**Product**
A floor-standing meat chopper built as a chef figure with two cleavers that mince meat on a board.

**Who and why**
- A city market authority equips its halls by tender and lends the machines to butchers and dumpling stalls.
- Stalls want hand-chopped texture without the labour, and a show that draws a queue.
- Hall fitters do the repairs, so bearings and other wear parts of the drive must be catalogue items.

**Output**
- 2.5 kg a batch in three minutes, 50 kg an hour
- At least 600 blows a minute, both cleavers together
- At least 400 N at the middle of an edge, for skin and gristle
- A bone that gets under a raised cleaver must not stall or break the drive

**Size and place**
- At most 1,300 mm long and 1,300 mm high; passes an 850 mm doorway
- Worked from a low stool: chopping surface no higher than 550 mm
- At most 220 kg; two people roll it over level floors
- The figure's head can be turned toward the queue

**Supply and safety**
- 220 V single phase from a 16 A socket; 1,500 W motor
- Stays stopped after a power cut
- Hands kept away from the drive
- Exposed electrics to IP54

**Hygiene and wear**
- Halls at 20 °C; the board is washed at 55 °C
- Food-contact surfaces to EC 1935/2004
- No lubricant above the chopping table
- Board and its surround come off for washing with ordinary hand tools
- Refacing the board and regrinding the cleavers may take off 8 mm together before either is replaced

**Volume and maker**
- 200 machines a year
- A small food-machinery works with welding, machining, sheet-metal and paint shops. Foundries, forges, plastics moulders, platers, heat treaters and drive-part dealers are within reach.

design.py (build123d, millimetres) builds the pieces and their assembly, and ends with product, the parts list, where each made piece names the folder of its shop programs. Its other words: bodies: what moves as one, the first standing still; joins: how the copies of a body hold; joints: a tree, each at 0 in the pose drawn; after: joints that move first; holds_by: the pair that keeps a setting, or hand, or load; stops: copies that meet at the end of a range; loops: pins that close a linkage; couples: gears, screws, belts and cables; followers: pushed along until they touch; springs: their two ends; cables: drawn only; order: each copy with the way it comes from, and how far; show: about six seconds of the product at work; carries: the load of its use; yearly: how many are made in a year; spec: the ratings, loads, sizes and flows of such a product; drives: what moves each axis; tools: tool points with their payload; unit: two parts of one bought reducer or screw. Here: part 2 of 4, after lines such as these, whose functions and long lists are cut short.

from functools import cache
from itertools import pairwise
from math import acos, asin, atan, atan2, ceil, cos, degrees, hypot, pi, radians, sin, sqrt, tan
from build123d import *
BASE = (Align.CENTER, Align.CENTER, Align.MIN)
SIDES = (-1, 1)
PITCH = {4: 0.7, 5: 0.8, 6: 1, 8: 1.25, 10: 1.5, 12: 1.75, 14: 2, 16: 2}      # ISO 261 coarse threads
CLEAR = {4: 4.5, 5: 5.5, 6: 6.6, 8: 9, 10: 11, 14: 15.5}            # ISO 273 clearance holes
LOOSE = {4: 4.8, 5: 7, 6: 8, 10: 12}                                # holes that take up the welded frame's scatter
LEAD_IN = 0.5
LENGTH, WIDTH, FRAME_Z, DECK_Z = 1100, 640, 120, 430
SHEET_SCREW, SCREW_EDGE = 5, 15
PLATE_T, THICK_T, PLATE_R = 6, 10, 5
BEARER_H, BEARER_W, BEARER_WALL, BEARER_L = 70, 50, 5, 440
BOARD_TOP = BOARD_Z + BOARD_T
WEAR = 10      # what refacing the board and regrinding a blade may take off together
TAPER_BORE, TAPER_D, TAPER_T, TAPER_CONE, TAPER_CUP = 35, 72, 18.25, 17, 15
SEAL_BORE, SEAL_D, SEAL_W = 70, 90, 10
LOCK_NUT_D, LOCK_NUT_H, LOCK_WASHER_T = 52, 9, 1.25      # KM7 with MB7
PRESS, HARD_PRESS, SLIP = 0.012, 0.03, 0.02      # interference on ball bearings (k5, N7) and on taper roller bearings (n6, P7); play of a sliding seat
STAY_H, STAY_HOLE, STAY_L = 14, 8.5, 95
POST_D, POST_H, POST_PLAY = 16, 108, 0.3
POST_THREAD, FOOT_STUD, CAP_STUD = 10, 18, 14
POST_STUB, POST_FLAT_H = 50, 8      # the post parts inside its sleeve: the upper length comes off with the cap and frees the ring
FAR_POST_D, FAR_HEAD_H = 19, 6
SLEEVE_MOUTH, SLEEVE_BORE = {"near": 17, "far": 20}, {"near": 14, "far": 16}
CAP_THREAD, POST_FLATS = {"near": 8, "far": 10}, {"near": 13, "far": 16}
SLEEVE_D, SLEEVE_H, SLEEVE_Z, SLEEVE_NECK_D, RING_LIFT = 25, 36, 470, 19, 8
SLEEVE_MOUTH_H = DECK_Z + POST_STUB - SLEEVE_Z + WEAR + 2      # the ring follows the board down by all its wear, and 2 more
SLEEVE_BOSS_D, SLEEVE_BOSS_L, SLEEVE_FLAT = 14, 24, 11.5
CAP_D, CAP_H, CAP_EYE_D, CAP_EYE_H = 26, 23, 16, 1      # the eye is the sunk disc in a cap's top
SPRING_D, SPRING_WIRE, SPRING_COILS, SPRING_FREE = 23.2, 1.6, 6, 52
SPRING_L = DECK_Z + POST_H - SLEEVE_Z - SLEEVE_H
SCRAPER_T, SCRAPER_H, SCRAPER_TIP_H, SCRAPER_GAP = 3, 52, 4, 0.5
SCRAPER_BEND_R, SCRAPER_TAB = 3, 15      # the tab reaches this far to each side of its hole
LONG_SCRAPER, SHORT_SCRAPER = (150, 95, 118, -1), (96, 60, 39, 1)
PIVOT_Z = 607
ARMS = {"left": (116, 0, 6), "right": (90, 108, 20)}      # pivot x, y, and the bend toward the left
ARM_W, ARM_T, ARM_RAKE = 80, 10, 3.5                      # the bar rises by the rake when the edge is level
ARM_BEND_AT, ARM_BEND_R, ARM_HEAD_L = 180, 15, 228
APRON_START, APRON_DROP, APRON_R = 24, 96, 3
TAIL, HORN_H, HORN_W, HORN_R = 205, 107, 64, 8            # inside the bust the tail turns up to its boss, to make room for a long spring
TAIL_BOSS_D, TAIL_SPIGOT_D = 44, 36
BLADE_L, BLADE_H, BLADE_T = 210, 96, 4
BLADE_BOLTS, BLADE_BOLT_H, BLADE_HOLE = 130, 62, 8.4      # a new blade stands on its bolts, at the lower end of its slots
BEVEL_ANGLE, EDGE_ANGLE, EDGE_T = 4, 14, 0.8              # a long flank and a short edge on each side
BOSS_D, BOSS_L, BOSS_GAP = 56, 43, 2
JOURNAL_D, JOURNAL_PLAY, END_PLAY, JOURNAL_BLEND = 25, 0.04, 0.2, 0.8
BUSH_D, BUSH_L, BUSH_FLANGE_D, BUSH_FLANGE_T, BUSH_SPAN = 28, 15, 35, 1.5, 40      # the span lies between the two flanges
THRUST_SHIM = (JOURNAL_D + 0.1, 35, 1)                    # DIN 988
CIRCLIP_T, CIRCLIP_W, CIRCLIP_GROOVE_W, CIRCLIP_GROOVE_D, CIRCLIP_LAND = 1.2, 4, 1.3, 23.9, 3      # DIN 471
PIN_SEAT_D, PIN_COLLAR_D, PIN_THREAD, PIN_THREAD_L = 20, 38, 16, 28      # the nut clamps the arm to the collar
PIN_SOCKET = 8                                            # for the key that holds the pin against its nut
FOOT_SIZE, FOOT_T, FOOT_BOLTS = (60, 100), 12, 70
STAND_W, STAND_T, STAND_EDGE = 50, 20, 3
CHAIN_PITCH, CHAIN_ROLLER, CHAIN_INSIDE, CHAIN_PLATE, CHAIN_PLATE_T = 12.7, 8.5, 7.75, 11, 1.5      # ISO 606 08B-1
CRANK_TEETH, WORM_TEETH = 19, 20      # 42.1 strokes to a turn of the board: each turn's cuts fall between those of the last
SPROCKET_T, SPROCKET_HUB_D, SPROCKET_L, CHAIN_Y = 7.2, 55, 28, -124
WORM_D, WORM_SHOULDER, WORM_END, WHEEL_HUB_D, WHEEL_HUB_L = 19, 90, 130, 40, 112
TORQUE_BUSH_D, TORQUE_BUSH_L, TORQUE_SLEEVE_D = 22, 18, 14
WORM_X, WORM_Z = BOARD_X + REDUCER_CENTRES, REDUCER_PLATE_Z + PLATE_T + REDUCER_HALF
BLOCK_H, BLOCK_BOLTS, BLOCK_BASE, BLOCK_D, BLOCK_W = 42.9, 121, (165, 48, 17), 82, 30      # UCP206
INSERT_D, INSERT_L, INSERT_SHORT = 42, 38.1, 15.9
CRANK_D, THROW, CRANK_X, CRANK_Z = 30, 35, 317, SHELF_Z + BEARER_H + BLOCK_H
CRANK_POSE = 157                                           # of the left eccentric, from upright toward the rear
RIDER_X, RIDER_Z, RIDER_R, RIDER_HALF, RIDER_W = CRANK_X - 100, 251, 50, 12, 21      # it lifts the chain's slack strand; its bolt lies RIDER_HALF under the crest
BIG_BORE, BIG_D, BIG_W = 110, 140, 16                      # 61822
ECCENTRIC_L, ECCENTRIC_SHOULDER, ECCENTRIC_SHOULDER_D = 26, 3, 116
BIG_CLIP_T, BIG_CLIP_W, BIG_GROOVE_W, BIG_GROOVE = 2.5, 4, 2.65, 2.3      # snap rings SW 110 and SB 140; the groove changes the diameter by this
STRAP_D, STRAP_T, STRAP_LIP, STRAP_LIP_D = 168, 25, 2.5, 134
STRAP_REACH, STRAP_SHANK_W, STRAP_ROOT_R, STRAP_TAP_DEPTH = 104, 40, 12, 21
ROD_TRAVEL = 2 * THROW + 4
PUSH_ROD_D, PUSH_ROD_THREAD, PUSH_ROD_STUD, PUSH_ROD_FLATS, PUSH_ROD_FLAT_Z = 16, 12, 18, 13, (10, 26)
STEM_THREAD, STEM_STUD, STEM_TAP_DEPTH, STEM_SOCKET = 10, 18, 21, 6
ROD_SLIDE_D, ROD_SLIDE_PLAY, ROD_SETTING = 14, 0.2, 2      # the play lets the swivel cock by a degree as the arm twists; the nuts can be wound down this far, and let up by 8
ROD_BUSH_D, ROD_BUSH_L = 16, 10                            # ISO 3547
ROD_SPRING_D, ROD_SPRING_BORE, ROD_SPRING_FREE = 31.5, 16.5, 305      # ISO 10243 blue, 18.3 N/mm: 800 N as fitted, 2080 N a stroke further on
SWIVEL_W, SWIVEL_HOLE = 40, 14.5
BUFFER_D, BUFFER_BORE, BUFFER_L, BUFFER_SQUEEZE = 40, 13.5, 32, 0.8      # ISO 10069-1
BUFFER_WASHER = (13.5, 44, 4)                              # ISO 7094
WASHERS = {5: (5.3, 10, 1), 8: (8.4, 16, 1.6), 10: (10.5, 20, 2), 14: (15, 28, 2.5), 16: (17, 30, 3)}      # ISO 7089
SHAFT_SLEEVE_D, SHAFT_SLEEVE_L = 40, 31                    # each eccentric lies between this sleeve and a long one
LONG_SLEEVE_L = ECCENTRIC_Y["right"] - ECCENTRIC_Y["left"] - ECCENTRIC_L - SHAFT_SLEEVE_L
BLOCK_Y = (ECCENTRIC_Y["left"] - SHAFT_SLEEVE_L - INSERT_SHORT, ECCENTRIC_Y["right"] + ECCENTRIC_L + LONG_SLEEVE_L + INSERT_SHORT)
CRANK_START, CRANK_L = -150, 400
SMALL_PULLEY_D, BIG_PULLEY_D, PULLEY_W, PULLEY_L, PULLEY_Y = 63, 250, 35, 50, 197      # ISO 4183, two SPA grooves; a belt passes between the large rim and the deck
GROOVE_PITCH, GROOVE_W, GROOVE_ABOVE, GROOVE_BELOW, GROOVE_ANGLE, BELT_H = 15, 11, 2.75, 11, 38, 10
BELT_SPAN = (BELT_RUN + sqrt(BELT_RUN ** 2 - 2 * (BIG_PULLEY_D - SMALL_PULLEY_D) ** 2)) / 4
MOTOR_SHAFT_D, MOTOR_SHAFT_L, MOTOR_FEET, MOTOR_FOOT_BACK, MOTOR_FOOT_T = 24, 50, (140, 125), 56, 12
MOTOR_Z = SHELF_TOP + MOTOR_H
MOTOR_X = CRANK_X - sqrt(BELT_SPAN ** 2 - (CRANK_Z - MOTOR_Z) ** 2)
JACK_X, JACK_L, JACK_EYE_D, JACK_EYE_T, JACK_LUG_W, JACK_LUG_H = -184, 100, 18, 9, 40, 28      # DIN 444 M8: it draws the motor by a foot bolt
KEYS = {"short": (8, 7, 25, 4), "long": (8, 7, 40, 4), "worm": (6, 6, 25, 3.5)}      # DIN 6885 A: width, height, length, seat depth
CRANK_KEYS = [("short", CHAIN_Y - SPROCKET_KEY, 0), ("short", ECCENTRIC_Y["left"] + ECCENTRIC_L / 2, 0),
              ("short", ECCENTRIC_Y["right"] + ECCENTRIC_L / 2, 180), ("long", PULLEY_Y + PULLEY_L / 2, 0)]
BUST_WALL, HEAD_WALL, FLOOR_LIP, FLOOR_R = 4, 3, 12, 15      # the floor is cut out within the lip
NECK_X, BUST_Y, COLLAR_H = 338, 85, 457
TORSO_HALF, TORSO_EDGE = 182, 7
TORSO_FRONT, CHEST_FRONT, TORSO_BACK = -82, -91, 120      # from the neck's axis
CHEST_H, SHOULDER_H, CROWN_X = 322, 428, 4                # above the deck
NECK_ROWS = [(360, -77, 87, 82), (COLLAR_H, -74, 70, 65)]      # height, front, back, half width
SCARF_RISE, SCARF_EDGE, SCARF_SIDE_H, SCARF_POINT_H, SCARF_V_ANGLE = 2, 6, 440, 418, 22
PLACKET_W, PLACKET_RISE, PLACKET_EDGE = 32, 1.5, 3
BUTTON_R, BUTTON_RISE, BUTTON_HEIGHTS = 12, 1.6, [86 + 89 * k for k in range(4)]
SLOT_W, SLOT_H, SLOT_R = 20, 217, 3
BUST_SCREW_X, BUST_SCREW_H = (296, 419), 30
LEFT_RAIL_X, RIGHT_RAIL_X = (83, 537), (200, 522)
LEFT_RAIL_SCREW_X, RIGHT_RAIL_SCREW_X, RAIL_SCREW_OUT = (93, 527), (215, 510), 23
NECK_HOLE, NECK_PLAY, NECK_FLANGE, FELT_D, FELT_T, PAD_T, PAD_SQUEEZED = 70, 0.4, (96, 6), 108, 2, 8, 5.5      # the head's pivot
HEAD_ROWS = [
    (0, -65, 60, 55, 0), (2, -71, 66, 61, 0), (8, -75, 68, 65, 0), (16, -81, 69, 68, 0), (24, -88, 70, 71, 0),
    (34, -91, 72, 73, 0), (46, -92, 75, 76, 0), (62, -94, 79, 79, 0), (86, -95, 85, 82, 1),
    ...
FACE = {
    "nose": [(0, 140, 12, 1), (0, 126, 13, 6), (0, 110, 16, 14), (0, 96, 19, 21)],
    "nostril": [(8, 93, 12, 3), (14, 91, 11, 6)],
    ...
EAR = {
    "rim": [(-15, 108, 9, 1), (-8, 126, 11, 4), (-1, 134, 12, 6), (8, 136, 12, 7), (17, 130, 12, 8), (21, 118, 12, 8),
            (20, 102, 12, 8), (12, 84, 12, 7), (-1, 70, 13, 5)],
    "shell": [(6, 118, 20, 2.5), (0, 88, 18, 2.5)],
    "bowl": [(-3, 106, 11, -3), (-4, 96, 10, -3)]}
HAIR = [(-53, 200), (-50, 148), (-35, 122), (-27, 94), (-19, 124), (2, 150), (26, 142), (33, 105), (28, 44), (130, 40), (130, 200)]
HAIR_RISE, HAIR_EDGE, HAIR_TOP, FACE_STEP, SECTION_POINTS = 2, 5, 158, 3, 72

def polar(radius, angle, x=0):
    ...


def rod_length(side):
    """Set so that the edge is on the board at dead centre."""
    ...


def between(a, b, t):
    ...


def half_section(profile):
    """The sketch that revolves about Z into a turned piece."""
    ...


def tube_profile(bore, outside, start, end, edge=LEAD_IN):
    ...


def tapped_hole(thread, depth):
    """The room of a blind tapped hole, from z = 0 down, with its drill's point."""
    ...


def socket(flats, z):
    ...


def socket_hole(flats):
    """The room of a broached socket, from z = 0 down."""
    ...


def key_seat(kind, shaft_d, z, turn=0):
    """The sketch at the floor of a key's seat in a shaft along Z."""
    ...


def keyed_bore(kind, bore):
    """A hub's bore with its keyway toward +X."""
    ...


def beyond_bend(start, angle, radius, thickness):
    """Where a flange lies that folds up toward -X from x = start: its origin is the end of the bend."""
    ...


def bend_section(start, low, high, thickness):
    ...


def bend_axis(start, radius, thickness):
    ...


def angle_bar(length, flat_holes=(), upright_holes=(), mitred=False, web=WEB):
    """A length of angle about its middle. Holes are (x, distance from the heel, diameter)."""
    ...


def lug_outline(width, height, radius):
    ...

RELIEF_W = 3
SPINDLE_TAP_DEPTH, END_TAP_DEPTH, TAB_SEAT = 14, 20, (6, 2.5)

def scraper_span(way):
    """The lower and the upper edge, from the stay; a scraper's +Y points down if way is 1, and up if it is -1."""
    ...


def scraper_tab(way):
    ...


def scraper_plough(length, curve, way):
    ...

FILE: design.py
def scraper(length, curve, angle, way):
    """A plough that steers the mince in from the ring, on a tab that the stay clamps."""
    with BuildPart() as plough:
        extrude(scraper_tab(way), SCRAPER_T, dir=(0, 0, 1))
        revolve(bend_section(-SCRAPER_TAB, *sorted(scraper_span(way)), SCRAPER_T), bend_axis(-SCRAPER_TAB, SCRAPER_BEND_R, SCRAPER_T), angle)
        with Locations(beyond_bend(-SCRAPER_TAB, angle, SCRAPER_BEND_R, SCRAPER_T)):
            add(extrude(scraper_plough(length, curve, way), SCRAPER_T, dir=(0, 0, 1), mode=Mode.PRIVATE))
    return plough.part


def make_long_scraper():
    return scraper(*LONG_SCRAPER)


def make_short_scraper():
    return scraper(*SHORT_SCRAPER)


def stud_profile(thread, shoulder, length):
    """A threaded end from its shoulder outward, with a DIN 76 relief; length is negative for an end at -Z."""
    way, relief = length / abs(length), thread - 1.5 * PITCH[thread]
    return [(relief, shoulder), (relief, shoulder + way * RELIEF_W), (thread, shoulder + way * RELIEF_W), (thread, shoulder + length, PITCH[thread] * 0.8), (0, shoulder + length)]


POST_SHANK = [*stud_profile(POST_THREAD, 0, -FOOT_STUD)[::-1], (POST_D - POST_PLAY, 0, LEAD_IN)]
POST_PROFILE = [*POST_SHANK, (POST_D - POST_PLAY, POST_STUB, LEAD_IN), (0, POST_STUB)]
FAR_POST_PROFILE = [*POST_SHANK, (POST_D - POST_PLAY, POST_STUB - FAR_HEAD_H), (FAR_POST_D, POST_STUB - FAR_HEAD_H), (FAR_POST_D, POST_STUB, LEAD_IN), (0, POST_STUB)]
CAP_TAP_DEPTH = CAP_STUD + 2


def post(profile, side):
    with BuildPart() as stub:
        revolve(half_section(profile), Axis.Z)
        with Locations((0, 0, POST_STUB)):
            add(tapped_hole(CAP_THREAD[side], CAP_TAP_DEPTH), mode=Mode.SUBTRACT)
            with GridLocations(POST_FLATS[side] + POST_D, 0, 2, 1):
                Box(POST_D, POST_D, 2 * POST_FLAT_H, mode=Mode.SUBTRACT)
    return stub.part


def make_post():
    return post(POST_PROFILE, "near")


def make_far_post():
    return post(FAR_POST_PROFILE, "far")


SLEEVE_TOP = SLEEVE_H + SPRING_L - RING_LIFT      # the neck guides the spring and stops under the cap
SLEEVE_BOSS_H = BOARD_TOP + STAY_H - SLEEVE_Z


def sleeve_profile(side):
    mouth, bore = SLEEVE_MOUTH[side], SLEEVE_BORE[side]
    return [(mouth, 0), (SLEEVE_D, 0, LEAD_IN), (SLEEVE_D, SLEEVE_H, LEAD_IN), (SLEEVE_NECK_D, SLEEVE_H), (SLEEVE_NECK_D, SLEEVE_TOP, LEAD_IN), (bore, SLEEVE_TOP),
            (bore, SLEEVE_MOUTH_H), (mouth, SLEEVE_MOUTH_H)]


def post_sleeve(side):
    with BuildPart() as sleeve:
        revolve(half_section(sleeve_profile(side)), Axis.Z)
        with BuildSketch(Plane.YZ.offset(SLEEVE_FLAT)):      # the seat of the welded boss
            with Locations((0, SLEEVE_BOSS_H)):
                Rectangle(SLEEVE_D, SLEEVE_BOSS_D + 0.4)
        extrude(amount=SLEEVE_D, mode=Mode.SUBTRACT)
    return sleeve.part


def make_post_sleeve():
    return post_sleeve("near")


def make_far_sleeve():
    return post_sleeve("far")


SLEEVE_BOSS_PROFILE = [(8, 0), (SLEEVE_BOSS_D, 0, LEAD_IN), (SLEEVE_BOSS_D, SLEEVE_BOSS_L, LEAD_IN), (8, SLEEVE_BOSS_L)]


def make_sleeve_boss():
    with BuildPart() as boss:
        revolve(half_section(SLEEVE_BOSS_PROFILE), Axis.Z)
    return boss.part


CAP_STEM = POST_H - POST_STUB


def cap_profile(side):
    stem = SLEEVE_BORE[side] - POST_PLAY
    return [*stud_profile(CAP_THREAD[side], -CAP_STEM, -CAP_STUD)[::-1], (stem, -CAP_STEM, LEAD_IN), (stem, 0),
            (CAP_D, 0, 1), (CAP_D, CAP_H - 4), (CAP_D - 3, CAP_H - 1), (CAP_EYE_D + 2, CAP_H + 1), (0, CAP_H + 1)]


def post_cap(side):
    """A knurled head on the post's upper length; it is screwed in and out by hand."""
    with BuildPart() as cap:
        revolve(half_section(cap_profile(side)), Axis.Z)
        with Locations((0, 0, cap_profile(side)[-1][1])):
            Hole(CAP_EYE_D / 2, CAP_EYE_H)
    return cap.part


def make_post_cap():
    return post_cap("near")


def make_far_cap():
    return post_cap("far")


def make_ring_spring():
    with BuildPart() as spring:
        Cylinder(SPRING_D / 2, SPRING_L, align=BASE)
        Hole(SPRING_D / 2 - SPRING_WIRE)
    return spring.part


# ---------------------------------------------------------------- crankshaft and push rods, all of it

CRANK_PROFILE = [(0, CRANK_START), (CRANK_D, CRANK_START, LEAD_IN), (CRANK_D, CRANK_START + CRANK_L, LEAD_IN), (0, CRANK_START + CRANK_L)]      # shafting, ground to h6


def make_crankshaft():
    with BuildPart() as shaft:
        revolve(half_section(CRANK_PROFILE), Axis.Z)
        for kind, z, turn in CRANK_KEYS:
            extrude(key_seat(kind, CRANK_D, z, turn), CRANK_D, mode=Mode.SUBTRACT)
    return shaft.part


ECCENTRIC_GROOVE = ECCENTRIC_SHOULDER + BIG_W
ECCENTRIC_PROFILE = [
    (0, 0), (ECCENTRIC_SHOULDER_D, 0, LEAD_IN), (ECCENTRIC_SHOULDER_D, ECCENTRIC_SHOULDER), (BIG_BORE + PRESS, ECCENTRIC_SHOULDER), (BIG_BORE + PRESS, ECCENTRIC_GROOVE),
    (BIG_BORE - BIG_GROOVE, ECCENTRIC_GROOVE), (BIG_BORE - BIG_GROOVE, ECCENTRIC_GROOVE + BIG_GROOVE_W), (BIG_BORE + PRESS, ECCENTRIC_GROOVE + BIG_GROOVE_W),
    (BIG_BORE + PRESS, ECCENTRIC_L, 1), (0, ECCENTRIC_L)]


def make_eccentric():
    with BuildPart() as eccentric:
        revolve(half_section(ECCENTRIC_PROFILE), Axis.Z)
        extrude(Pos(-THROW, 0) * keyed_bore("short", CRANK_D + SLIP), ECCENTRIC_L, mode=Mode.SUBTRACT)
    return eccentric.part


def shaft_sleeve_profile(length):
    return tube_profile(CRANK_D + 0.2, SHAFT_SLEEVE_D - 1, 0, length)


def shaft_sleeve(length):
    with BuildPart() as sleeve:
        revolve(half_section(shaft_sleeve_profile(length)), Axis.Z)
    return sleeve.part


def make_shaft_sleeve():
    return shaft_sleeve(SHAFT_SLEEVE_L)


def make_long_sleeve():
    return shaft_sleeve(LONG_SLEEVE_L)


STRAP_GROOVE, STRAP_SEAT_D = STRAP_LIP + BIG_W, BIG_D - PRESS
STRAP_BORE = [(0, 0), (STRAP_LIP_D, 0), (STRAP_LIP_D, STRAP_LIP), (STRAP_SEAT_D, STRAP_LIP), (STRAP_SEAT_D, STRAP_GROOVE), (BIG_D + BIG_GROOVE, STRAP_GROOVE),
              (BIG_D + BIG_GROOVE, STRAP_GROOVE + BIG_GROOVE_W), (STRAP_SEAT_D, STRAP_GROOVE + BIG_GROOVE_W), (STRAP_SEAT_D, STRAP_T - LEAD_IN),
              (STRAP_SEAT_D + 2 * LEAD_IN, STRAP_T), (0, STRAP_T)]


def strap_outline():
    with BuildSketch() as sketch:
        Circle(STRAP_D / 2)
        Rectangle(STRAP_REACH, STRAP_SHANK_W, align=(Align.MIN, Align.CENTER))
        fillet([v for v in sketch.vertices() if abs(abs(v.Y) - STRAP_SHANK_W / 2) < 0.01 and v.X < STRAP_D / 2], STRAP_ROOT_R)
        fillet(sketch.vertices().group_by(Axis.X)[-1], PLATE_R)
    return sketch.sketch


def make_strap():
    with BuildPart() as strap:
        extrude(strap_outline(), STRAP_T)
        revolve(half_section(STRAP_BORE), Axis.Z, mode=Mode.SUBTRACT)
        with Locations(Plane((STRAP_REACH, 0, STRAP_T / 2), z_dir=(1, 0, 0))):
            add(tapped_hole(PUSH_ROD_THREAD, STRAP_TAP_DEPTH), mode=Mode.SUBTRACT)
    return strap.part


# Heights on push rod and stem, from the rod's shoulder on the strap. The stem's thread is so long that the nut starts with the spring still free.
SPRING_SEAT_T = WASHERS[16][2]
SWIVEL_Z = min(rod_length(side) for side in ARMS) - STRAP_REACH - SWIVEL_W / 2
ROD_SPRING_L = SWIVEL_Z - SPRING_SEAT_T
ROD_STOP_Z, ROD_NECK_Z = SWIVEL_Z - ROD_TRAVEL, SWIVEL_Z + SWIVEL_W - ROD_SETTING
ROD_THREAD_Z = ROD_NECK_Z + BUFFER_L - BUFFER_SQUEEZE + BUFFER_WASHER[2]      # stops the nuts while the spring can still give by more than a stroke
STEM_TOP = SPRING_SEAT_T + ROD_SPRING_FREE + SWIVEL_W + BUFFER_L + BUFFER_WASHER[2] + PUSH_ROD_THREAD / 2
PUSH_ROD_PROFILE = [*stud_profile(PUSH_ROD_THREAD, 0, -PUSH_ROD_STUD)[::-1], (PUSH_ROD_D, 0), (PUSH_ROD_D, ROD_STOP_Z), (0, ROD_STOP_Z)]
STEM_D = ROD_SLIDE_D - ROD_SLIDE_PLAY
STEM_PROFILE = [*stud_profile(STEM_THREAD, ROD_STOP_Z, -STEM_STUD)[::-1], (STEM_D, ROD_STOP_Z), (STEM_D, ROD_NECK_Z - RELIEF_W), (PUSH_ROD_THREAD, ROD_NECK_Z),
                (PUSH_ROD_THREAD, STEM_TOP, 1.4), (0, STEM_TOP)]


def make_push_rod():
    """Guides the spring, and its top is the swivel's lower stop; it is tightened into the strap by its flats."""
    with BuildPart() as rod:
        revolve(half_section(PUSH_ROD_PROFILE), Axis.Z)
        with Locations((0, 0, PUSH_ROD_FLAT_Z[0])):
            with GridLocations(PUSH_ROD_FLATS + PUSH_ROD_D, 0, 2, 1):
                Box(PUSH_ROD_D, PUSH_ROD_D, PUSH_ROD_FLAT_Z[1] - PUSH_ROD_FLAT_Z[0], align=BASE, mode=Mode.SUBTRACT)
        with Locations((0, 0, ROD_STOP_Z)):
            add(tapped_hole(STEM_THREAD, STEM_TAP_DEPTH), mode=Mode.SUBTRACT)
    return rod.part


def make_rod_stem():
    """Slides in the swivel and pulls the tail down; a key in its socket tightens it into the push rod, and holds it against the nuts."""
    with BuildPart() as stem:
        revolve(half_section(STEM_PROFILE), Axis.Z)
        with Locations((0, 0, STEM_TOP)):
            add(socket_hole(STEM_SOCKET), mode=Mode.SUBTRACT)
    return stem.part


# A journal runs from its shoulder toward -Z, and ends in the groove for a circlip
RUNNING_D = JOURNAL_D - JOURNAL_PLAY
SHIM_Z = -BUSH_SPAN - 2 * BUSH_FLANGE_T - END_PLAY - THRUST_SHIM[2]
JOURNAL_END = SHIM_Z - CIRCLIP_GROOVE_W - CIRCLIP_LAND
JOURNAL_PROFILE = [(0, JOURNAL_END), (RUNNING_D, JOURNAL_END, 1), (RUNNING_D, SHIM_Z - CIRCLIP_GROOVE_W), (CIRCLIP_GROOVE_D, SHIM_Z - CIRCLIP_GROOVE_W),
                   (CIRCLIP_GROOVE_D, SHIM_Z), (RUNNING_D, SHIM_Z), (RUNNING_D, 0, JOURNAL_BLEND)]
SWIVEL_PROFILE = [*JOURNAL_PROFILE, (2 * SWIVEL_W, 0), (2 * SWIVEL_W, SWIVEL_W), (0, SWIVEL_W)]
SWIVEL_SEAT_H = (SWIVEL_W + ROD_BUSH_L) / 2


def make_swivel():
    """A block with a journal; the push rod passes along X, through a bush that is pressed in from +X."""
    with BuildPart() as swivel:
        Box(SWIVEL_W, SWIVEL_W, -2 * JOURNAL_END)
        revolve(half_section(SWIVEL_PROFILE), Axis.Z, mode=Mode.INTERSECT)
        with Locations(Plane((SWIVEL_W / 2, 0, SWIVEL_W / 2), z_dir=(1, 0, 0))):
            Hole(SWIVEL_HOLE / 2)
            CounterSinkHole(ROD_BUSH_D / 2, ROD_BUSH_D / 2 + LEAD_IN, SWIVEL_SEAT_H, counter_sink_angle=90)
    return swivel.part


# ---------------------------------------------------------------- pedestals, arms and blades


def make_pedestal_foot():
    with BuildPart() as foot:
        with BuildSketch():
            RectangleRounded(*FOOT_SIZE, PLATE_R)
            with GridLocations(0, FOOT_BOLTS, 1, 2):
                Circle(CLEAR[10] / 2, mode=Mode.SUBTRACT)
        extrude(amount=FOOT_T)
    return foot.part


STAND_H = PIVOT_Z - DECK_Z - FOOT_T
STAND_HORN = 16      # the saddle's horns end this far under the pivot


def make_pedestal_stand():
    with BuildPart() as stand:
        with BuildSketch(Plane.XZ):
            with Locations((0, STAND_T / 2)):
                RectangleRounded(STAND_W, STAND_T, STAND_EDGE)
        extrude(amount=STAND_HORN - STAND_H)
        with Locations((0, STAND_H)):
            Hole(BOSS_D / 2)
    return stand.part


BOSS_MOUTH = PIN_COLLAR_D + 1      # the pin's collar lies in it, and keeps splashes from the bushes
BOSS_PROFILE = [(BUSH_D, 0, LEAD_IN), (BOSS_D, 0, 1), (BOSS_D, BOSS_L, 1), (BOSS_MOUTH, BOSS_L, LEAD_IN), (BOSS_MOUTH, BUSH_SPAN), (BUSH_D, BUSH_SPAN, LEAD_IN)]


def make_pivot_boss():
    with BuildPart() as boss:
        revolve(half_section(BOSS_PROFILE), Axis.Z)
    return boss.part


PIN_COLLAR_T = BOSS_L + BOSS_GAP - BUSH_SPAN - BUSH_FLANGE_T
PIN_SHANK = PIN_COLLAR_T + ARM_T - 1
PIN_END = PIN_SHANK + PIN_THREAD_L
PIN_PROFILE = [*JOURNAL_PROFILE, (PIN_COLLAR_D, 0, LEAD_IN), (PIN_COLLAR_D, PIN_COLLAR_T, LEAD_IN), (PIN_SEAT_D - SLIP, PIN_COLLAR_T), (PIN_SEAT_D - SLIP, PIN_SHANK, LEAD_IN),
               *stud_profile(PIN_THREAD, PIN_SHANK, PIN_THREAD_L)]


def make_pivot_pin():
    """Bolted to the arm, it rocks with it in the pedestal's bushes."""
    with BuildPart() as pin:
        revolve(half_section(PIN_PROFILE), Axis.Z)
        with Locations((0, 0, PIN_END)):
            add(socket_hole(PIN_SOCKET), mode=Mode.SUBTRACT)
    return pin.part


TAIL_SPIGOT_L = BOSS_GAP + ARM_T
TAIL_BOSS_PROFILE = [(BUSH_D, 0, LEAD_IN), (TAIL_SPIGOT_D, 0, LEAD_IN), (TAIL_SPIGOT_D, TAIL_SPIGOT_L), (TAIL_BOSS_D, TAIL_SPIGOT_L), (TAIL_BOSS_D, BUSH_SPAN, 1),
                     (BUSH_D, BUSH_SPAN, LEAD_IN)]


def make_tail_boss():
    """Goes through the arm up to its shoulder, where it is welded."""
    with BuildPart() as boss:
        revolve(half_section(TAIL_BOSS_PROFILE), Axis.Z)
    return boss.part


BLADE_ACROSS = {"left": ARM_T + BLADE_T / 2, "right": -BLADE_T / 2}      # each blade lies on its arm's outer face


def arm_bend(side):
    return -ARM_BEND_AT, ARMS[side][2], ARM_BEND_R, ARM_T


def head_rake(side):
    """The angle in the bent head between the bar and the level edge."""
    return degrees(atan(tan(radians(ARM_RAKE)) * cos(radians(ARMS[side][2]))))


def blade_seat(side):
    """The middle of the cutting edge, in the flat of an arm's head."""
    start, bend, radius, thickness = arm_bend(side)
    rake, lean = radians(ARM_RAKE), asin(sin(radians(ARM_RAKE)) * sin(radians(bend)))
    rise = (ARM_BEND_AT + (radius + thickness - BLADE_ACROSS[side]) * sin(radians(bend))) * sin(rake)
    return Rot(0, 0, head_rake(side)) * Pos(BLADE_L / 2 - ARM_HEAD_L, (BOARD_TOP - PIVOT_Z - rise) / cos(lean))


def arm_bar():
    """From the bend back over the pivot to the tail, and up its horn to the eye for the boss."""
    with BuildSketch() as sketch:
        with Locations((-ARM_BEND_AT, 0)):
            Rectangle(ARM_BEND_AT + TAIL + HORN_W / 2, ARM_W, align=(Align.MIN, Align.CENTER))
        with Locations((TAIL, 0)):
            Rectangle(HORN_W, HORN_H, align=(Align.CENTER, Align.MIN))
        for corner, radius in (((TAIL + HORN_W / 2, -ARM_W / 2), HORN_W), ((TAIL - HORN_W / 2, ARM_W / 2), HORN_R)):
            fillet(sketch.vertices().sort_by_distance(corner)[0], radius)
        with Locations((TAIL, HORN_H)):
            Circle(HORN_W / 2)
            Circle(TAIL_SPIGOT_D / 2 + 0.2, mode=Mode.SUBTRACT)
    return sketch.sketch


def arm_head(side):
    """From the bend forward, with the apron that carries the blade."""
    level = Rot(0, 0, head_rake(side))
    with BuildSketch() as sketch:
        Rectangle(2 * ARM_HEAD_L, ARM_W, align=(Align.MAX, Align.CENTER))
        with Locations(level * Pos(-APRON_START, 0)):
            Rectangle(ARM_HEAD_L, APRON_DROP, align=(Align.MAX, Align.MAX))
        with Locations(level * Pos(-ARM_HEAD_L, 0)):
            Rectangle(2 * ARM_HEAD_L, 2 * ARM_HEAD_L, align=(Align.MAX, Align.CENTER), mode=Mode.SUBTRACT)
        fillet([v for v in sketch.vertices() if v.X < -1], APRON_R)
        with Locations(blade_seat(side) * Pos(0, BLADE_BOLT_H)):
            with GridLocations(BLADE_BOLTS, 0, 2, 1):
                Circle(BLADE_HOLE / 2, mode=Mode.SUBTRACT)
    return sketch.sketch


def arm(side):
    start, bend, radius, thickness = arm_bend(side)
    with BuildPart() as lever:
        extrude(arm_bar(), ARM_T)
        Hole(PIN_SEAT_D / 2)
        revolve(bend_section(start, -ARM_W / 2, ARM_W / 2, ARM_T), bend_axis(start, radius, ARM_T), bend)
        extrude(beyond_bend(*arm_bend(side)) * arm_head(side), ARM_T)
    return lever.part


def make_left_arm():
    return arm("left")


def make_right_arm():
    return arm("right")


def blade_outline():
    with BuildSketch() as sketch:
        add(lug_outline(BLADE_L, BLADE_H, 2))
        with Locations((0, BLADE_BOLT_H + WEAR / 2)):      # slots let the blade down, flat onto a refaced board
            with GridLocations(BLADE_BOLTS, 0, 2, 1):
                SlotCenterToCenter(WEAR, BLADE_HOLE, rotation=90, mode=Mode.SUBTRACT)
    return sketch.sketch


def make_blade():
    flank, edge = tan(radians(BEVEL_ANGLE)), tan(radians(EDGE_ANGLE))
    shoulder = EDGE_T / 2 / (edge - flank)
    with BuildPart() as blade:
        extrude(blade_outline(), BLADE_T / 2, both=True)
        with BuildSketch(Plane.YZ):
            half = [(shoulder, shoulder * edge), (BLADE_H, EDGE_T / 2 + BLADE_H * flank)]
            Polygon((0, 0), *((y, -z) for y, z in half), *half[::-1], align=None)
        extrude(amount=BLADE_L, both=True, mode=Mode.INTERSECT)
    return blade.part


# ---------------------------------------------------------------- bust


def bust_rail_holes(span, screws, way):
    """Holes in a rail's flat and upright legs; way is -1 for the rail that lies end for end."""
    middle = sum(span) / 2
    return [(way * (x - middle), RAIL_SCREW_OUT, LOOSE[SHEET_SCREW]) for x in screws], [(way * (x - middle), BUST_SCREW_H, 5) for x in BUST_SCREW_X]


LEFT_BUST_RAIL = (LEFT_RAIL_X[1] - LEFT_RAIL_X[0], *bust_rail_holes(LEFT_RAIL_X, LEFT_RAIL_SCREW_X, -1))
RIGHT_BUST_RAIL = (RIGHT_RAIL_X[1] - RIGHT_RAIL_X[0], *bust_rail_holes(RIGHT_RAIL_X, RIGHT_RAIL_SCREW_X, 1))


def make_left_bust_rail():
    return angle_bar(*LEFT_BUST_RAIL)


def make_right_bust_rail():
    return angle_bar(*RIGHT_BUST_RAIL)


def make_neck_felt():
    with BuildPart() as felt:
        Cylinder(FELT_D / 2, FELT_T, align=BASE)
        Hole(NECK_HOLE / 2 + 1)
    return felt.part


def make_neck_pad():
    """Squeezed by a third under the collar, it brakes the head."""
    with BuildPart() as pad:
        Cylinder(NECK_FLANGE[0] / 2 - 1, PAD_T, align=BASE)
        Hole(NECK_HOLE / 2 + 1)
    return pad.part


NECK_FLOOR = -FELT_T - BUST_WALL - PAD_SQUEEZED
NECK_PIN_END = NECK_FLOOR - NECK_FLANGE[1]
NECK_PIN_PROFILE = [(0, NECK_PIN_END), (NECK_FLANGE[0], NECK_PIN_END, 1), (NECK_FLANGE[0], NECK_FLOOR, LEAD_IN), (NECK_HOLE - NECK_PLAY, NECK_FLOOR), (NECK_HOLE - NECK_PLAY, 0, LEAD_IN), (0, 0)]


def make_neck_pin():
    """Goes up through the collar and is bonded to the head with epoxy."""
    with BuildPart() as pin:
        revolve(half_section(NECK_PIN_PROFILE), Axis.Z)
    return pin.part


def chest_x(height):
    """The front of the jacket at a height."""
    if height < CHEST_H:
        return CHEST_FRONT + (TORSO_FRONT - CHEST_FRONT) * (CHEST_H - height) / CHEST_H
    return CROWN_X + (CHEST_FRONT - CROWN_X) * sqrt(1 - ((height - CHEST_H) / (SHOULDER_H - CHEST_H)) ** 2)

def torso_side(inset, floor):
    """The jacket seen from the side, less the inset."""
    front, back, top = CHEST_FRONT + inset, TORSO_BACK - inset, SHOULDER_H - inset
    with BuildSketch() as sketch:
        with BuildLine():
            Polyline((front, CHEST_H), (chest_x(floor) + inset, floor), (back, floor), (back, CHEST_H))
            EllipticalCenterArc((CROWN_X, CHEST_H), back - CROWN_X, top - CHEST_H, start_angle=0, arc_size=90)
            EllipticalCenterArc((CROWN_X, CHEST_H), CROWN_X - front, top - CHEST_H, start_angle=90, arc_size=90)
        make_face()
    return sketch.sketch


def neck_ring(grow, side_height, point_height=COLLAR_H):
    """A ring round the collar's cone, grown all round; in front it dips to a V."""
    points = []
    for turn in range(0, 360, 10):
        across, along = polar(1, turn)
        height = side_height if along > 0 else min(side_height, point_height + abs(across) * NECK_ROWS[1][3] * tan(radians(SCARF_V_ANGLE)))
        _, front, back, half = between(*NECK_ROWS, (height - NECK_ROWS[0][0]) / (COLLAR_H - NECK_ROWS[0][0]))
        points.append(Vector((front + back) / 2 + along * ((back - front) / 2 + grow), across * (half + grow), height))
    return Wire([Edge.make_spline(points, periodic=True, parameters=list(range(len(points) + 1)))])


@cache
def torso_solid(inset=0):
    """The torso as it leaves the mould, shut all round; with an inset, the room inside it."""
    with BuildPart() as placket:
        for y, rise in ((-1, -1), (-1, 1), (1, 1), (1, -1)):
            with BuildSketch(Plane.XZ.offset(y * (PLACKET_W / 2 - rise * PLACKET_EDGE))):
                add(torso_side(inset - rise * PLACKET_RISE, inset))
        loft(ruled=True)
        split(bisect_by=Plane.YZ.offset(NECK_ROWS[1][1] + 2 * BUTTON_R), keep=Keep.BOTTOM)
    with BuildPart() as torso:
        with BuildSketch(Plane.XZ):
            add(torso_side(inset, inset))
        extrude(amount=TORSO_HALF - inset, both=True)
        fillet([e for e in torso.edges() if abs(e.center().Y) > TORSO_HALF / 2 and e.center().Z > 2 * BUST_WALL], TORSO_EDGE - inset)
        add(placket.part)
        with Locations([(chest_x(height) - PLACKET_RISE - BUTTON_RISE + BUTTON_R, 0, height) for height in BUTTON_HEIGHTS]):
            Sphere(BUTTON_R - inset)
        add(Solid.make_loft([neck_ring(SCARF_RISE - inset, NECK_ROWS[0][0]), neck_ring(SCARF_RISE - inset, SCARF_SIDE_H, SCARF_POINT_H),
                             neck_ring(-inset, SCARF_SIDE_H + SCARF_EDGE, SCARF_POINT_H + SCARF_EDGE), neck_ring(-inset, COLLAR_H - inset)], ruled=True))
    return torso.part


SLOT_Y = [y - BUST_Y for x, y, bend in ARMS.values()]


def make_torso():
    """One hollow moulding."""
    with BuildPart() as torso:
        add(torso_solid())
        add(torso_solid(BUST_WALL), mode=Mode.SUBTRACT)
        with BuildSketch():
            with Locations(((TORSO_FRONT + TORSO_BACK) / 2, 0)):
                RectangleRounded(TORSO_BACK - TORSO_FRONT - 2 * FLOOR_LIP, 2 * (TORSO_HALF - FLOOR_LIP), FLOOR_R)
        extrude(amount=2 * BUST_WALL, mode=Mode.SUBTRACT)
        with BuildSketch(Plane.YZ):
            with Locations([(y, 0) for y in SLOT_Y]):
                RectangleRounded(SLOT_W, 2 * SLOT_H, SLOT_R)
        extrude(amount=2 * CHEST_FRONT, mode=Mode.SUBTRACT)
        with Locations([Plane((x - NECK_X, 0, BUST_SCREW_H), z_dir=(0, 1, 0)) for x in BUST_SCREW_X]):
            Hole(CLEAR[5] / 2)
        with Locations((0, 0, COLLAR_H)):
            Hole(NECK_HOLE / 2, 2 * BUST_WALL)
    return torso.part


def nearest(a, b, u, v):
    """The place on the stroke from a to b that is nearest to (u, v), and how far off it is."""
    du, dv = b[0] - a[0], b[1] - a[1]
    spot = between(a, b, min(max(((u - a[0]) * du + (v - a[1]) * dv) / (du * du + dv * dv), 0), 1))
    return spot, hypot(u - spot[0], v - spot[1])


def relief(strokes, u, v):
    """How far the strokes raise the skin at (u, v)."""
    total = 0
    for stroke in strokes.values():
        spots = [nearest(a, b, u, v) for a, b in pairwise(stroke)]
        total += max((rise * max(1 - (off / half) ** 2, 0) ** 2 for (_, _, half, rise), off in spots), key=abs)
    return total


def hair(u, v):
    """How far the hair stands off the skull at (u, v)."""
    sides = list(pairwise(HAIR + HAIR[:1]))
    inside = sum((a[1] > v) != (b[1] > v) and u < between(a, b, (v - a[1]) / (b[1] - a[1]))[0] for a, b in sides) % 2
    t = min(min(nearest(a, b, u, v)[1] for a, b in sides) / HAIR_EDGE, 1) * inside
    return HAIR_RISE * t * t * (3 - 2 * t)


def head_rows():
    """HEAD_ROWS at close, even steps along a smooth curve through them."""
    steps = [hypot(b[0] - a[0], b[3] - a[3]) for a, b in pairwise(HEAD_ROWS)]
    rates = [[(q - p) / step for p, q in zip(a, b)] for (a, b), step in zip(pairwise(HEAD_ROWS), steps)]
    slopes = [rates[0], *(between(a, b, s / (s + t)) for (a, b), (s, t) in zip(pairwise(rates), pairwise(steps))), rates[-1]]
    rows = []
    for (a, b), (p, q), step in zip(pairwise(HEAD_ROWS), pairwise(slopes), steps):
        count = max(round(step / FACE_STEP / (1 if step < 25 or a[0] < HAIR_TOP else 2)), 2)
        for t in (k / count for k in range(count)):
            rows.append([(1 + 2 * t) * (1 - t) ** 2 * u + t * (1 - t) ** 2 * step * du + t * t * (3 - 2 * t) * v + t * t * (t - 1) * step * dv
                         for u, v, du, dv in zip(a, b, p, q)])
    return rows + [HEAD_ROWS[-1]]


@cache
def head_points():
    """Half sections of the skin, each from the face round the right ear to the back."""
    sections = []
    for height, front, back, half, tilt in head_rows():
        middle, reach, section = (front + back) / 2, (back - front) / 2, []
        for k in range(SECTION_POINTS + 1):
            turn = pi * k / SECTION_POINTS
            turn -= 0.35 * sin(turn)      # closer together on the face
            x, y = middle - reach * cos(turn), half * sin(turn)
            z = height - (x - middle) * tan(radians(tilt))
            bare = min(max((HAIR_TOP + FACE_STEP - height) / (2 * FACE_STEP), 0), 1)
            out, forward, aside = bare * hair(x, z), relief(FACE, y, z) * (x < -reach / 2), relief(EAR, x, z) * (y > half / 2)
            section.append(Vector(x - out * cos(turn) - bare * forward, y + out * sin(turn) + aside, z))
        sections.append(section)
    return sections


@cache
def head_half(wall=0):
    """The right half of the head as a solid; with a wall, the room inside it."""
    skin, wires = head_points(), []
    last = len(skin) - 1
    crown = Vector(sin(radians(HEAD_ROWS[-1][4])), 0, cos(radians(HEAD_ROWS[-1][4])))
    for i, section in enumerate(skin):
        points = []
        for k, point in enumerate(section):
            around = section[k + 1] - section[k - 1] if 0 < k < SECTION_POINTS else Vector(0, 1 if k == 0 else -1, 0)
            normal = Vector(0, 0, -1) if i == 0 else crown if i == last else (skin[i + 1][k] - skin[i - 1][k]).cross(around).normalized()
            points.append(point - normal * wall)
        ends = [Vector(0, points[1].Y, 0), Vector(0, -points[-2].Y, 0)]
        wires.append(Wire([Edge.make_spline(points, ends, parameters=list(range(len(points))), scale=False), Edge.make_line(points[-1], points[0])]))
    return Solid.make_loft(wires)


def head_skin(wall=0):
    """Both halves of the skin, sewn together."""
    faces = [f for f in head_half(wall).faces() if f.center().Y > 1]
    return Shell([*faces, *(f.mirror(Plane.XZ) for f in faces)])


def make_head():
    """Head and hat, one hollow moulding like the torso."""
    with BuildPart() as head:
        add(Solid(head_skin()) - Solid(head_skin(HEAD_WALL)))
    return head.part

# ---------------------------------------------------------------- standard parts

HEXAGONS = {5: (8, 3.5, 4.7), 8: (13, 5.3, 6.8), 10: (16, 6.4, 8.4), 12: (18, 7.5, 10.8), 14: (21, 8.8, 12.8), 16: (24, 10, 14.8)}      # across flats, head, nut
PAN_HEADS = {4: (8, 3.1), 5: (9.5, 3.7), 6: (12, 4.6)}
LOCK_NUTS = {5: 6.2, 8: 9.2, 16: 19.6}
THIN_NUT_H = 6


def shank_profile(d, length):
    return [(0, -length), (d, -length, 0.6), (d, 0)]


def hexagon(flats, height):
    with BuildPart() as prism:
        with BuildSketch():
            RegularPolygon(flats / 2, 6, major_radius=False)
        extrude(amount=height)
        across, edge = 1.16 * flats, 0.05 * flats
        revolve(half_section([(0, 0), (flats - 0.1, 0), (across, edge), (across, height - edge), (flats - 0.1, height), (0, height)]), Axis.Z, mode=Mode.INTERSECT)
    return prism.part


def cross_recess(d, z):
    with BuildSketch(Plane.XY.offset(z)) as sketch:
        for turn in (0, 90):
            Rectangle(d, d / 6, rotation=turn)
    return sketch.sketch


@cache
def make_hex_bolt(d, length):      # ISO 4017
    with BuildPart() as bolt:
        add(hexagon(*HEXAGONS[d][:2]))
        revolve(half_section([*shank_profile(d, length), (0, 0)]), Axis.Z)
    return bolt.part


@cache
def make_nut(d, height=None):      # ISO 4032, or ISO 4035 with its height
    with BuildPart() as nut:
        add(hexagon(HEXAGONS[d][0], height or HEXAGONS[d][2]))
        Hole(d / 2)
    return nut.part


@cache
def make_lock_nut(d):      # ISO 7040
    flats, head, height = HEXAGONS[d]
    with BuildPart() as nut:
        add(hexagon(flats, height))
        with Locations((0, 0, height)):
            Cone(0.47 * flats, 0.4 * flats, LOCK_NUTS[d] - height, align=BASE)
        Hole(d / 2)
    return nut.part


@cache
def make_washer(bore, outside, thickness):
    with BuildPart() as washer:
        Cylinder(outside / 2, thickness, align=BASE)
        Hole(bore / 2)
    return washer.part


@cache
def make_pan_screw(d, length):      # ISO 7045
    across, height = PAN_HEADS[d]
    with BuildPart() as screw:
        revolve(half_section([*shank_profile(d, length), (across, 0), (across, 0.45 * height), (0.61 * across, height), (0, height)]), Axis.Z)
        extrude(cross_recess(d, height), -height / 2, mode=Mode.SUBTRACT)
    return screw.part


@cache
def make_collar_screw(length):      # DIN 967 M5
    with BuildPart() as screw:
        revolve(half_section([*shank_profile(SHEET_SCREW, length), (11.5, 0), (11.5, 1.2), (9, 1.4), (8.4, 2.8), (5.6, 4), (0, 4)]), Axis.Z)
        extrude(cross_recess(SHEET_SCREW, 4), -2, mode=Mode.SUBTRACT)
    return screw.part


CUP_BOLT_L, CUP_BOLT_THREAD = 40, 22


def make_cup_square_bolt():      # DIN 603 M8; the square runs in the plate's slot, so that one spanner does
    with BuildPart() as bolt:
        revolve(half_section([*shank_profile(8, CUP_BOLT_L), (20, 0), (20, 0.8), (15, 3.2), (7, 4.6), (0, 4.6)]), Axis.Z)
        Box(8.2, 8.2, 5, align=(Align.CENTER, Align.CENTER, Align.MAX))
    return bolt.part


def make_eye_bolt():      # DIN 444 M8; the shank points to -Z, and the eye lies along Y
    with BuildPart() as bolt:
        revolve(half_section([*shank_profile(8, JACK_L), (0, 0)]), Axis.Z)
        with Locations(Plane.XZ):
            Cylinder(JACK_EYE_D / 2, JACK_EYE_T)
            Hole(4.1)
    return bolt.part


STUD_L, STUD_FLANGE_D, STUD_FLANGE_T = 14, 12, 3


def make_weld_stud():
    with BuildPart() as stud:
        revolve(half_section([*shank_profile(5, STUD_L)[:2], (5, -STUD_FLANGE_T), (STUD_FLANGE_D, -STUD_FLANGE_T), (STUD_FLANGE_D, 0), (0, 0)]), Axis.Z)
    return stud.part


def make_cap_screw():      # ISO 4762 M8 x 25
    with BuildPart() as screw:
        revolve(half_section([*shank_profile(8, 25), (13, 0), (13, 8, 0.8), (0, 8)]), Axis.Z)
        extrude(socket(6, 8), -4.4, mode=Mode.SUBTRACT)
    return screw.part


@cache
def make_countersunk_screw(d, length):      # ISO 10642
    with BuildPart() as screw:
        revolve(half_section([(0, -length), (d, -length, 0.8), (d, -0.62 * d), (2.24 * d, 0), (0, 0)]), Axis.Z)
        extrude(socket(d / 2 + 1, 0), -0.44 * d, mode=Mode.SUBTRACT)
    return screw.part


@cache
def make_set_screw(d, length):      # ISO 4026
    with BuildPart() as screw:
        revolve(half_section([*shank_profile(d, length), (0, 0)]), Axis.Z)
        extrude(socket(d / 2, 0), -0.39 * length, mode=Mode.SUBTRACT)
    return screw.part


def make_stay():      # threaded rod M8
    with BuildPart() as rod:
        revolve(half_section([*shank_profile(8, STAY_L), (0, 0)]), Axis.Z)
    return rod.part


@cache
def make_key(kind):      # DIN 6885 A
    width, height, length, depth = KEYS[kind]
    with BuildPart() as key:
        with BuildSketch():
            SlotOverall(length, width)
        extrude(amount=height)
    return key.part


def split_ring(middle, width):
    with BuildSketch() as sketch:
        Circle(middle + width / 2)
        Circle(middle - width / 2, mode=Mode.SUBTRACT)
        Rectangle(2 * middle, width, align=(Align.MIN, Align.CENTER), mode=Mode.SUBTRACT)
    return sketch.sketch


@cache
def make_circlip():      # DIN 471 25
    middle = (CIRCLIP_GROOVE_D + CIRCLIP_W) / 2
    with BuildPart() as clip:
        extrude(split_ring(middle, CIRCLIP_W), CIRCLIP_T)
        with Locations([(sqrt(middle ** 2 - CIRCLIP_W ** 2), s * CIRCLIP_W) for s in SIDES]):
            Hole(1)
    return clip.part


@cache
def make_snap_ring(middle_d):
    with BuildPart() as ring:
        extrude(split_ring(middle_d / 2, BIG_CLIP_W), BIG_CLIP_T)
    return ring.part


@cache
def make_inner_ring(bore, outside, width):
    with BuildPart() as ring:
        land = bore + 0.32 * (outside - bore)
        revolve(half_section([(bore, 0, LEAD_IN), (land, 0), (land, width), (bore, width, LEAD_IN)]), Axis.Z)
    return ring.part


@cache
def make_outer_ring(bore, outside, width):
    """With balls and seals, which stand back from both faces."""
    inside, land, back = bore + 0.32 * (outside - bore) + 0.2, outside - 0.32 * (outside - bore), 0.3
    with BuildPart() as ring:
        revolve(half_section([(inside, back), (land, back), (land, 0), (outside, 0, LEAD_IN), (outside, width, LEAD_IN), (land, width), (land, width - back), (inside, width - back)]), Axis.Z)
    return ring.part


TAPER_RACE = (66, 58)


def make_taper_cone():      # 30207, with its rollers
    with BuildPart() as cone:
        revolve(half_section([(TAPER_BORE, 0, 1), (LOCK_NUT_D, 0), (TAPER_RACE[0] - 0.2, TAPER_T - TAPER_CUP), (TAPER_RACE[1] + 0.5, TAPER_CONE), (TAPER_BORE, TAPER_CONE, LEAD_IN)]), Axis.Z)
    return cone.part


def make_taper_cup():
    with BuildPart() as cup:
        revolve(half_section([(TAPER_RACE[0], TAPER_T - TAPER_CUP), (TAPER_D, TAPER_T - TAPER_CUP), (TAPER_D, TAPER_T, 1), (TAPER_RACE[1], TAPER_T)]), Axis.Z)
    return cup.part


def make_shaft_seal():      # DIN 3760 A
    with BuildPart() as seal:
        revolve(half_section([(SEAL_D - 4, 0), (SEAL_D, 0, LEAD_IN), (SEAL_D, SEAL_W), (SEAL_BORE + 2, SEAL_W), (SEAL_BORE, 4), (SEAL_BORE, 3), (SEAL_BORE + 5, 2),
                              (SEAL_BORE + 6, SEAL_W - 2), (SEAL_D - 4, SEAL_W - 2)]), Axis.Z)
    return seal.part


def make_spindle_nut():      # DIN 981 KM7
    with BuildPart() as nut:
        revolve(half_section(tube_profile(TAPER_BORE, LOCK_NUT_D, 0, LOCK_NUT_H)), Axis.Z)
        with PolarLocations(LOCK_NUT_D / 2, 4):
            Box(4, 5, LOCK_NUT_H, align=BASE, mode=Mode.SUBTRACT)
    return nut.part


def make_tab_washer():      # DIN 5406 MB7
    with BuildPart() as washer:
        add(make_washer(TAPER_BORE + 0.1, LOCK_NUT_D + 5, LOCK_WASHER_T))
        with Locations((TAPER_BORE / 2, 0)):
            Box(2 * TAB_SEAT[1] - 0.6, TAB_SEAT[0] - 0.2, LOCK_WASHER_T, align=BASE)
        with Locations((1 - LOCK_NUT_D / 2, 0, -LOCK_NUT_H / 2)):      # the tab that the fitter bends into the nut's slot; it stands bent from the start
            Box(LOCK_WASHER_T, 4.8, LOCK_NUT_H / 2, align=BASE)
    return washer.part


INSERT_SCREW_Z, INSERT_SCREW_TURNS = INSERT_L - INSERT_SHORT - 4, (-60, 60)


def make_pillow_block():      # UCP206; +X is up
    length, width, height = BLOCK_BASE
    with BuildPart() as block:
        with Locations((-BLOCK_H, 0)):
            Box(height, length, width, align=(Align.MIN, Align.CENTER, Align.CENTER))
        with BuildSketch():
            Circle(BLOCK_D / 2)
            Rectangle(BLOCK_H, BLOCK_D + 4, align=(Align.MAX, Align.CENTER))
        extrude(amount=BLOCK_W / 2, both=True)
        Hole(INSERT_D / 2 + 0.05)
        with BuildSketch(Plane.YZ.offset(-BLOCK_H)):
            with GridLocations(BLOCK_BOLTS, 0, 2, 1):
                SlotOverall(21, 17)
        extrude(amount=height, mode=Mode.SUBTRACT)
        with Locations(Plane((BLOCK_D / 2 - 1, 0, 0), z_dir=(1, 0, 0))):      # grease nipple
            Cylinder(3.5, 12, align=BASE)
    return block.part


def make_block_insert():
    with BuildPart() as ring:
        revolve(half_section(tube_profile(CRANK_D, INSERT_D, -INSERT_SHORT, INSERT_L - INSERT_SHORT)), Axis.Z)
        with Locations([Plane((0, 0, INSERT_SCREW_Z), z_dir=(*polar(1, turn), 0)) for turn in INSERT_SCREW_TURNS]):
            Cylinder(3, INSERT_D, align=BASE, mode=Mode.SUBTRACT)
    return ring.part


@cache
def make_bush(bore, outside, length):
    with BuildPart() as bush:
        revolve(half_section(tube_profile(bore, outside, 0, length, 0.3)), Axis.Z)
    return bush.part


@cache
def make_flanged_bush():      # ISO 3547; the flange lies under z = 0
    outside = BUSH_D + SLIP
    with BuildPart() as bush:
        revolve(half_section([(JOURNAL_D, -BUSH_FLANGE_T, BUSH_FLANGE_T - 0.1), (BUSH_FLANGE_D, -BUSH_FLANGE_T), (BUSH_FLANGE_D, 0), (outside, 0), (outside, BUSH_L, LEAD_IN),
                              (JOURNAL_D, BUSH_L, 0.3)]), Axis.Z)
    return bush.part


def make_torque_bush():
    """Rubber, bonded to a steel sleeve that stands out at both ends."""
    with BuildPart() as bush:
        add(make_bush(8.2, TORQUE_SLEEVE_D, TORQUE_BUSH_L))
        revolve(half_section(tube_profile(TORQUE_SLEEVE_D - 2, TORQUE_BUSH_D + 0.1, 3, TORQUE_BUSH_L - 3)), Axis.Z)
    return bush.part


# ---------------------------------------------------------------- bought drive parts

GROOVE_Z = [PULLEY_W / 2 + s * GROOVE_PITCH / 2 for s in SIDES]
PULLEY_HUB_D, PULLEY_SCREW_Z, SPROCKET_SCREW_Z, HUB_SCREW_L = {SMALL_PULLEY_D: 48, BIG_PULLEY_D: 60}, 42, 19, 12


def vee(above, below):
    """A belt's or a groove's section as (height over the datum line, across)."""
    flank = tan(radians(GROOVE_ANGLE / 2))
    return [(h, s * (GROOVE_W / 2 + h * flank)) for h, s in ((above, -1), (-below, -1), (-below, 1), (above, 1))]


def pulley(datum_d, bore):
    rim, hub = datum_d + 2 * GROOVE_ABOVE, PULLEY_HUB_D[datum_d]
    grooves = [(datum_d + 2 * h, z + across) for z in GROOVE_Z for h, across in vee(GROOVE_ABOVE, GROOVE_BELOW)]
    with BuildPart() as wheel:
        revolve(half_section([(0, 0), (rim, 0), *grooves, (rim, PULLEY_W), (hub, PULLEY_W), (hub, PULLEY_L, 1), (0, PULLEY_L)]), Axis.Z)
        if datum_d == BIG_PULLEY_D:
            for z in (0, PULLEY_W - 12):
                revolve(half_section([(hub, z), (datum_d - 40, z), (datum_d - 40, z + 12), (hub, z + 12)]), Axis.Z, mode=Mode.SUBTRACT)
            with PolarLocations(68, 6):
                Hole(22)
        extrude(keyed_bore("long", bore), PULLEY_L, mode=Mode.SUBTRACT)
        with Locations(Plane((0, 0, PULLEY_SCREW_Z), z_dir=(1, 0, 0))):
            Cylinder(4, hub, align=BASE, mode=Mode.SUBTRACT)
    return wheel.part


def make_motor_pulley():
    return pulley(SMALL_PULLEY_D, MOTOR_SHAFT_D)


def make_crank_pulley():
    return pulley(BIG_PULLEY_D, CRANK_D)


BELT_HEADING = degrees(atan2(CRANK_X - MOTOR_X, CRANK_Z - MOTOR_Z))


def make_belt():
    """Round the motor's pulley at the origin and the crank's on +X."""
    small, big = SMALL_PULLEY_D / 2, BIG_PULLEY_D / 2
    leave = 90 + degrees(asin((big - small) / BELT_SPAN))
    with BuildPart() as belt:
        with BuildLine() as path:
            ends = [[polar(radius, s * leave, x) for s in SIDES] for radius, x in ((small, 0), (big, BELT_SPAN))]
            ThreePointArc(ends[0][1], (-small, 0), ends[0][0])
            Line(ends[0][0], ends[1][0])
            ThreePointArc(ends[1][0], (BELT_SPAN + big, 0), ends[1][1])
            Line(ends[1][1], ends[0][1])
        with BuildSketch(Plane.XZ.rotated((0, 0, leave))):
            Polygon([(small + h, across) for h, across in vee(GROOVE_ABOVE, BELT_H - GROOVE_ABOVE)][::-1], align=None)
        sweep(path=path.wire())
    return belt.part


def pitch_radius(teeth):
    return CHAIN_PITCH / 2 / sin(pi / teeth)


def sprocket(teeth, kind, bore):
    seat = CHAIN_ROLLER / 2 + 0.1
    with BuildPart() as wheel:
        with BuildSketch():
            Circle(pitch_radius(teeth) + seat - 0.6)
            with PolarLocations(pitch_radius(teeth), teeth):
                Circle(seat, mode=Mode.SUBTRACT)
                Polygon(polar(seat, -115), (2 * seat, -2 * seat), (2 * seat, 2 * seat), polar(seat, 115), align=None, mode=Mode.SUBTRACT)
        extrude(amount=SPROCKET_T)
        Cylinder(SPROCKET_HUB_D / 2, SPROCKET_L, align=BASE)
        extrude(keyed_bore(kind, bore), SPROCKET_L, mode=Mode.SUBTRACT)
        with Locations(Plane((0, 0, SPROCKET_SCREW_Z), z_dir=(1, 0, 0))):
            Cylinder(4, SPROCKET_HUB_D, align=BASE, mode=Mode.SUBTRACT)
    return wheel.part


def make_crank_sprocket():
    return sprocket(CRANK_TEETH, "short", CRANK_D)


def make_worm_sprocket():
    return sprocket(WORM_TEETH, "worm", WORM_D)


# What the chain runs round, as (height, x, radius); the rider is outside the loop. Then the angle from upright at which it leaves each.
CHAIN_WHEELS = [(WORM_Z, WORM_X, pitch_radius(WORM_TEETH)), (CRANK_Z, CRANK_X, pitch_radius(CRANK_TEETH)),
                (RIDER_Z + RIDER_HALF - RIDER_R, RIDER_X, -RIDER_R - CHAIN_ROLLER / 2)]
CHAIN_STRANDS = list(pairwise(CHAIN_WHEELS + CHAIN_WHEELS[:1]))
CHAIN_LEAVES = [degrees(atan2(b[1] - a[1], b[0] - a[0]) - acos((a[2] - b[2]) / hypot(b[0] - a[0], b[1] - a[1]))) for a, b in CHAIN_STRANDS]


def chain_runs(grow=0):
    """The chain's middle line, grown outward: an arc and a strand for each wheel."""
    def on(wheel, angle):
        return Vector(wheel[:2]) + Vector(polar(wheel[2] + grow, angle))

    runs = []
    for k, (wheel, following) in enumerate(CHAIN_STRANDS):
        start, end = CHAIN_LEAVES[k - 1], CHAIN_LEAVES[k]
        wrap = (end - start) % 360 - 360 * (wheel[2] < 0)
        runs += [Edge.make_three_point_arc(*(on(wheel, start + t * wrap) for t in (0, 0.5, 1))), Edge.make_line(on(wheel, end), on(following, end))]
    return runs


# Links in each run, and the count at the first run's start, with a roller in the gap over the crank sprocket's keyway
LINK_STEPS = [step for teeth in (WORM_TEETH, CRANK_TEETH) for step in (2 * pi * pitch_radius(teeth) / teeth, CHAIN_PITCH)] + [CHAIN_PITCH] * 2
CHAIN_LINKS = [run.length / step for run, step in zip(chain_runs(), LINK_STEPS)]
FIRST_LINK = ((CHAIN_LEAVES[0] - CRANK_POSE) * CRANK_TEETH / 360 - sum(CHAIN_LINKS[:2])) % 1
WORM_POSE = CHAIN_LEAVES[-1] - FIRST_LINK * 360 / WORM_TEETH


def make_chain():
    """+X is up and +Y to the rear; each side's link plates are one band."""
    rollers, count = [], FIRST_LINK
    for run, links in zip(chain_runs(), CHAIN_LINKS):
        rollers += [run @ ((k - count) / links) for k in range(ceil(count), ceil(count + links))]
        count += links
    with BuildPart() as chain:
        with BuildSketch(Plane.XY.offset(CHAIN_INSIDE / 2)):
            make_face(chain_runs(CHAIN_PLATE / 2))
            make_face(chain_runs(-CHAIN_PLATE / 2), mode=Mode.SUBTRACT)
        extrude(amount=2 * CHAIN_PLATE_T, dir=(0, 0, 1))
        mirror(about=Plane.XY)
        with Locations(rollers):
            Cylinder(CHAIN_ROLLER / 2, CHAIN_INSIDE)
    return chain.part


RIDER_Y = BLOCK_Y[0] - BEARER_W / 2


def make_chain_rider():
    """A curved shoe, +X up; the chain's rollers run on its rib."""
    with BuildPart() as rider:
        with Locations((RIDER_HALF - RIDER_R, 0)):
            Cylinder(RIDER_R - 2, RIDER_W, align=BASE)
            with Locations((0, 0, RIDER_Y - CHAIN_Y)):
                Cylinder(RIDER_R, SPROCKET_T)
        split(bisect_by=Plane.YZ.offset(-RIDER_HALF))
        Hole(4.1)
    return rider.part


FIN_H, ROTOR_D, ROTOR_Z, FAN_D, FAN_Z, COWL_Z = 10, 84, (-172, -62), 140, (-266, -242), -228
MOTOR_BOX_Z, MOTOR_GLAND_Y, GLAND_L = -155, 105, 18
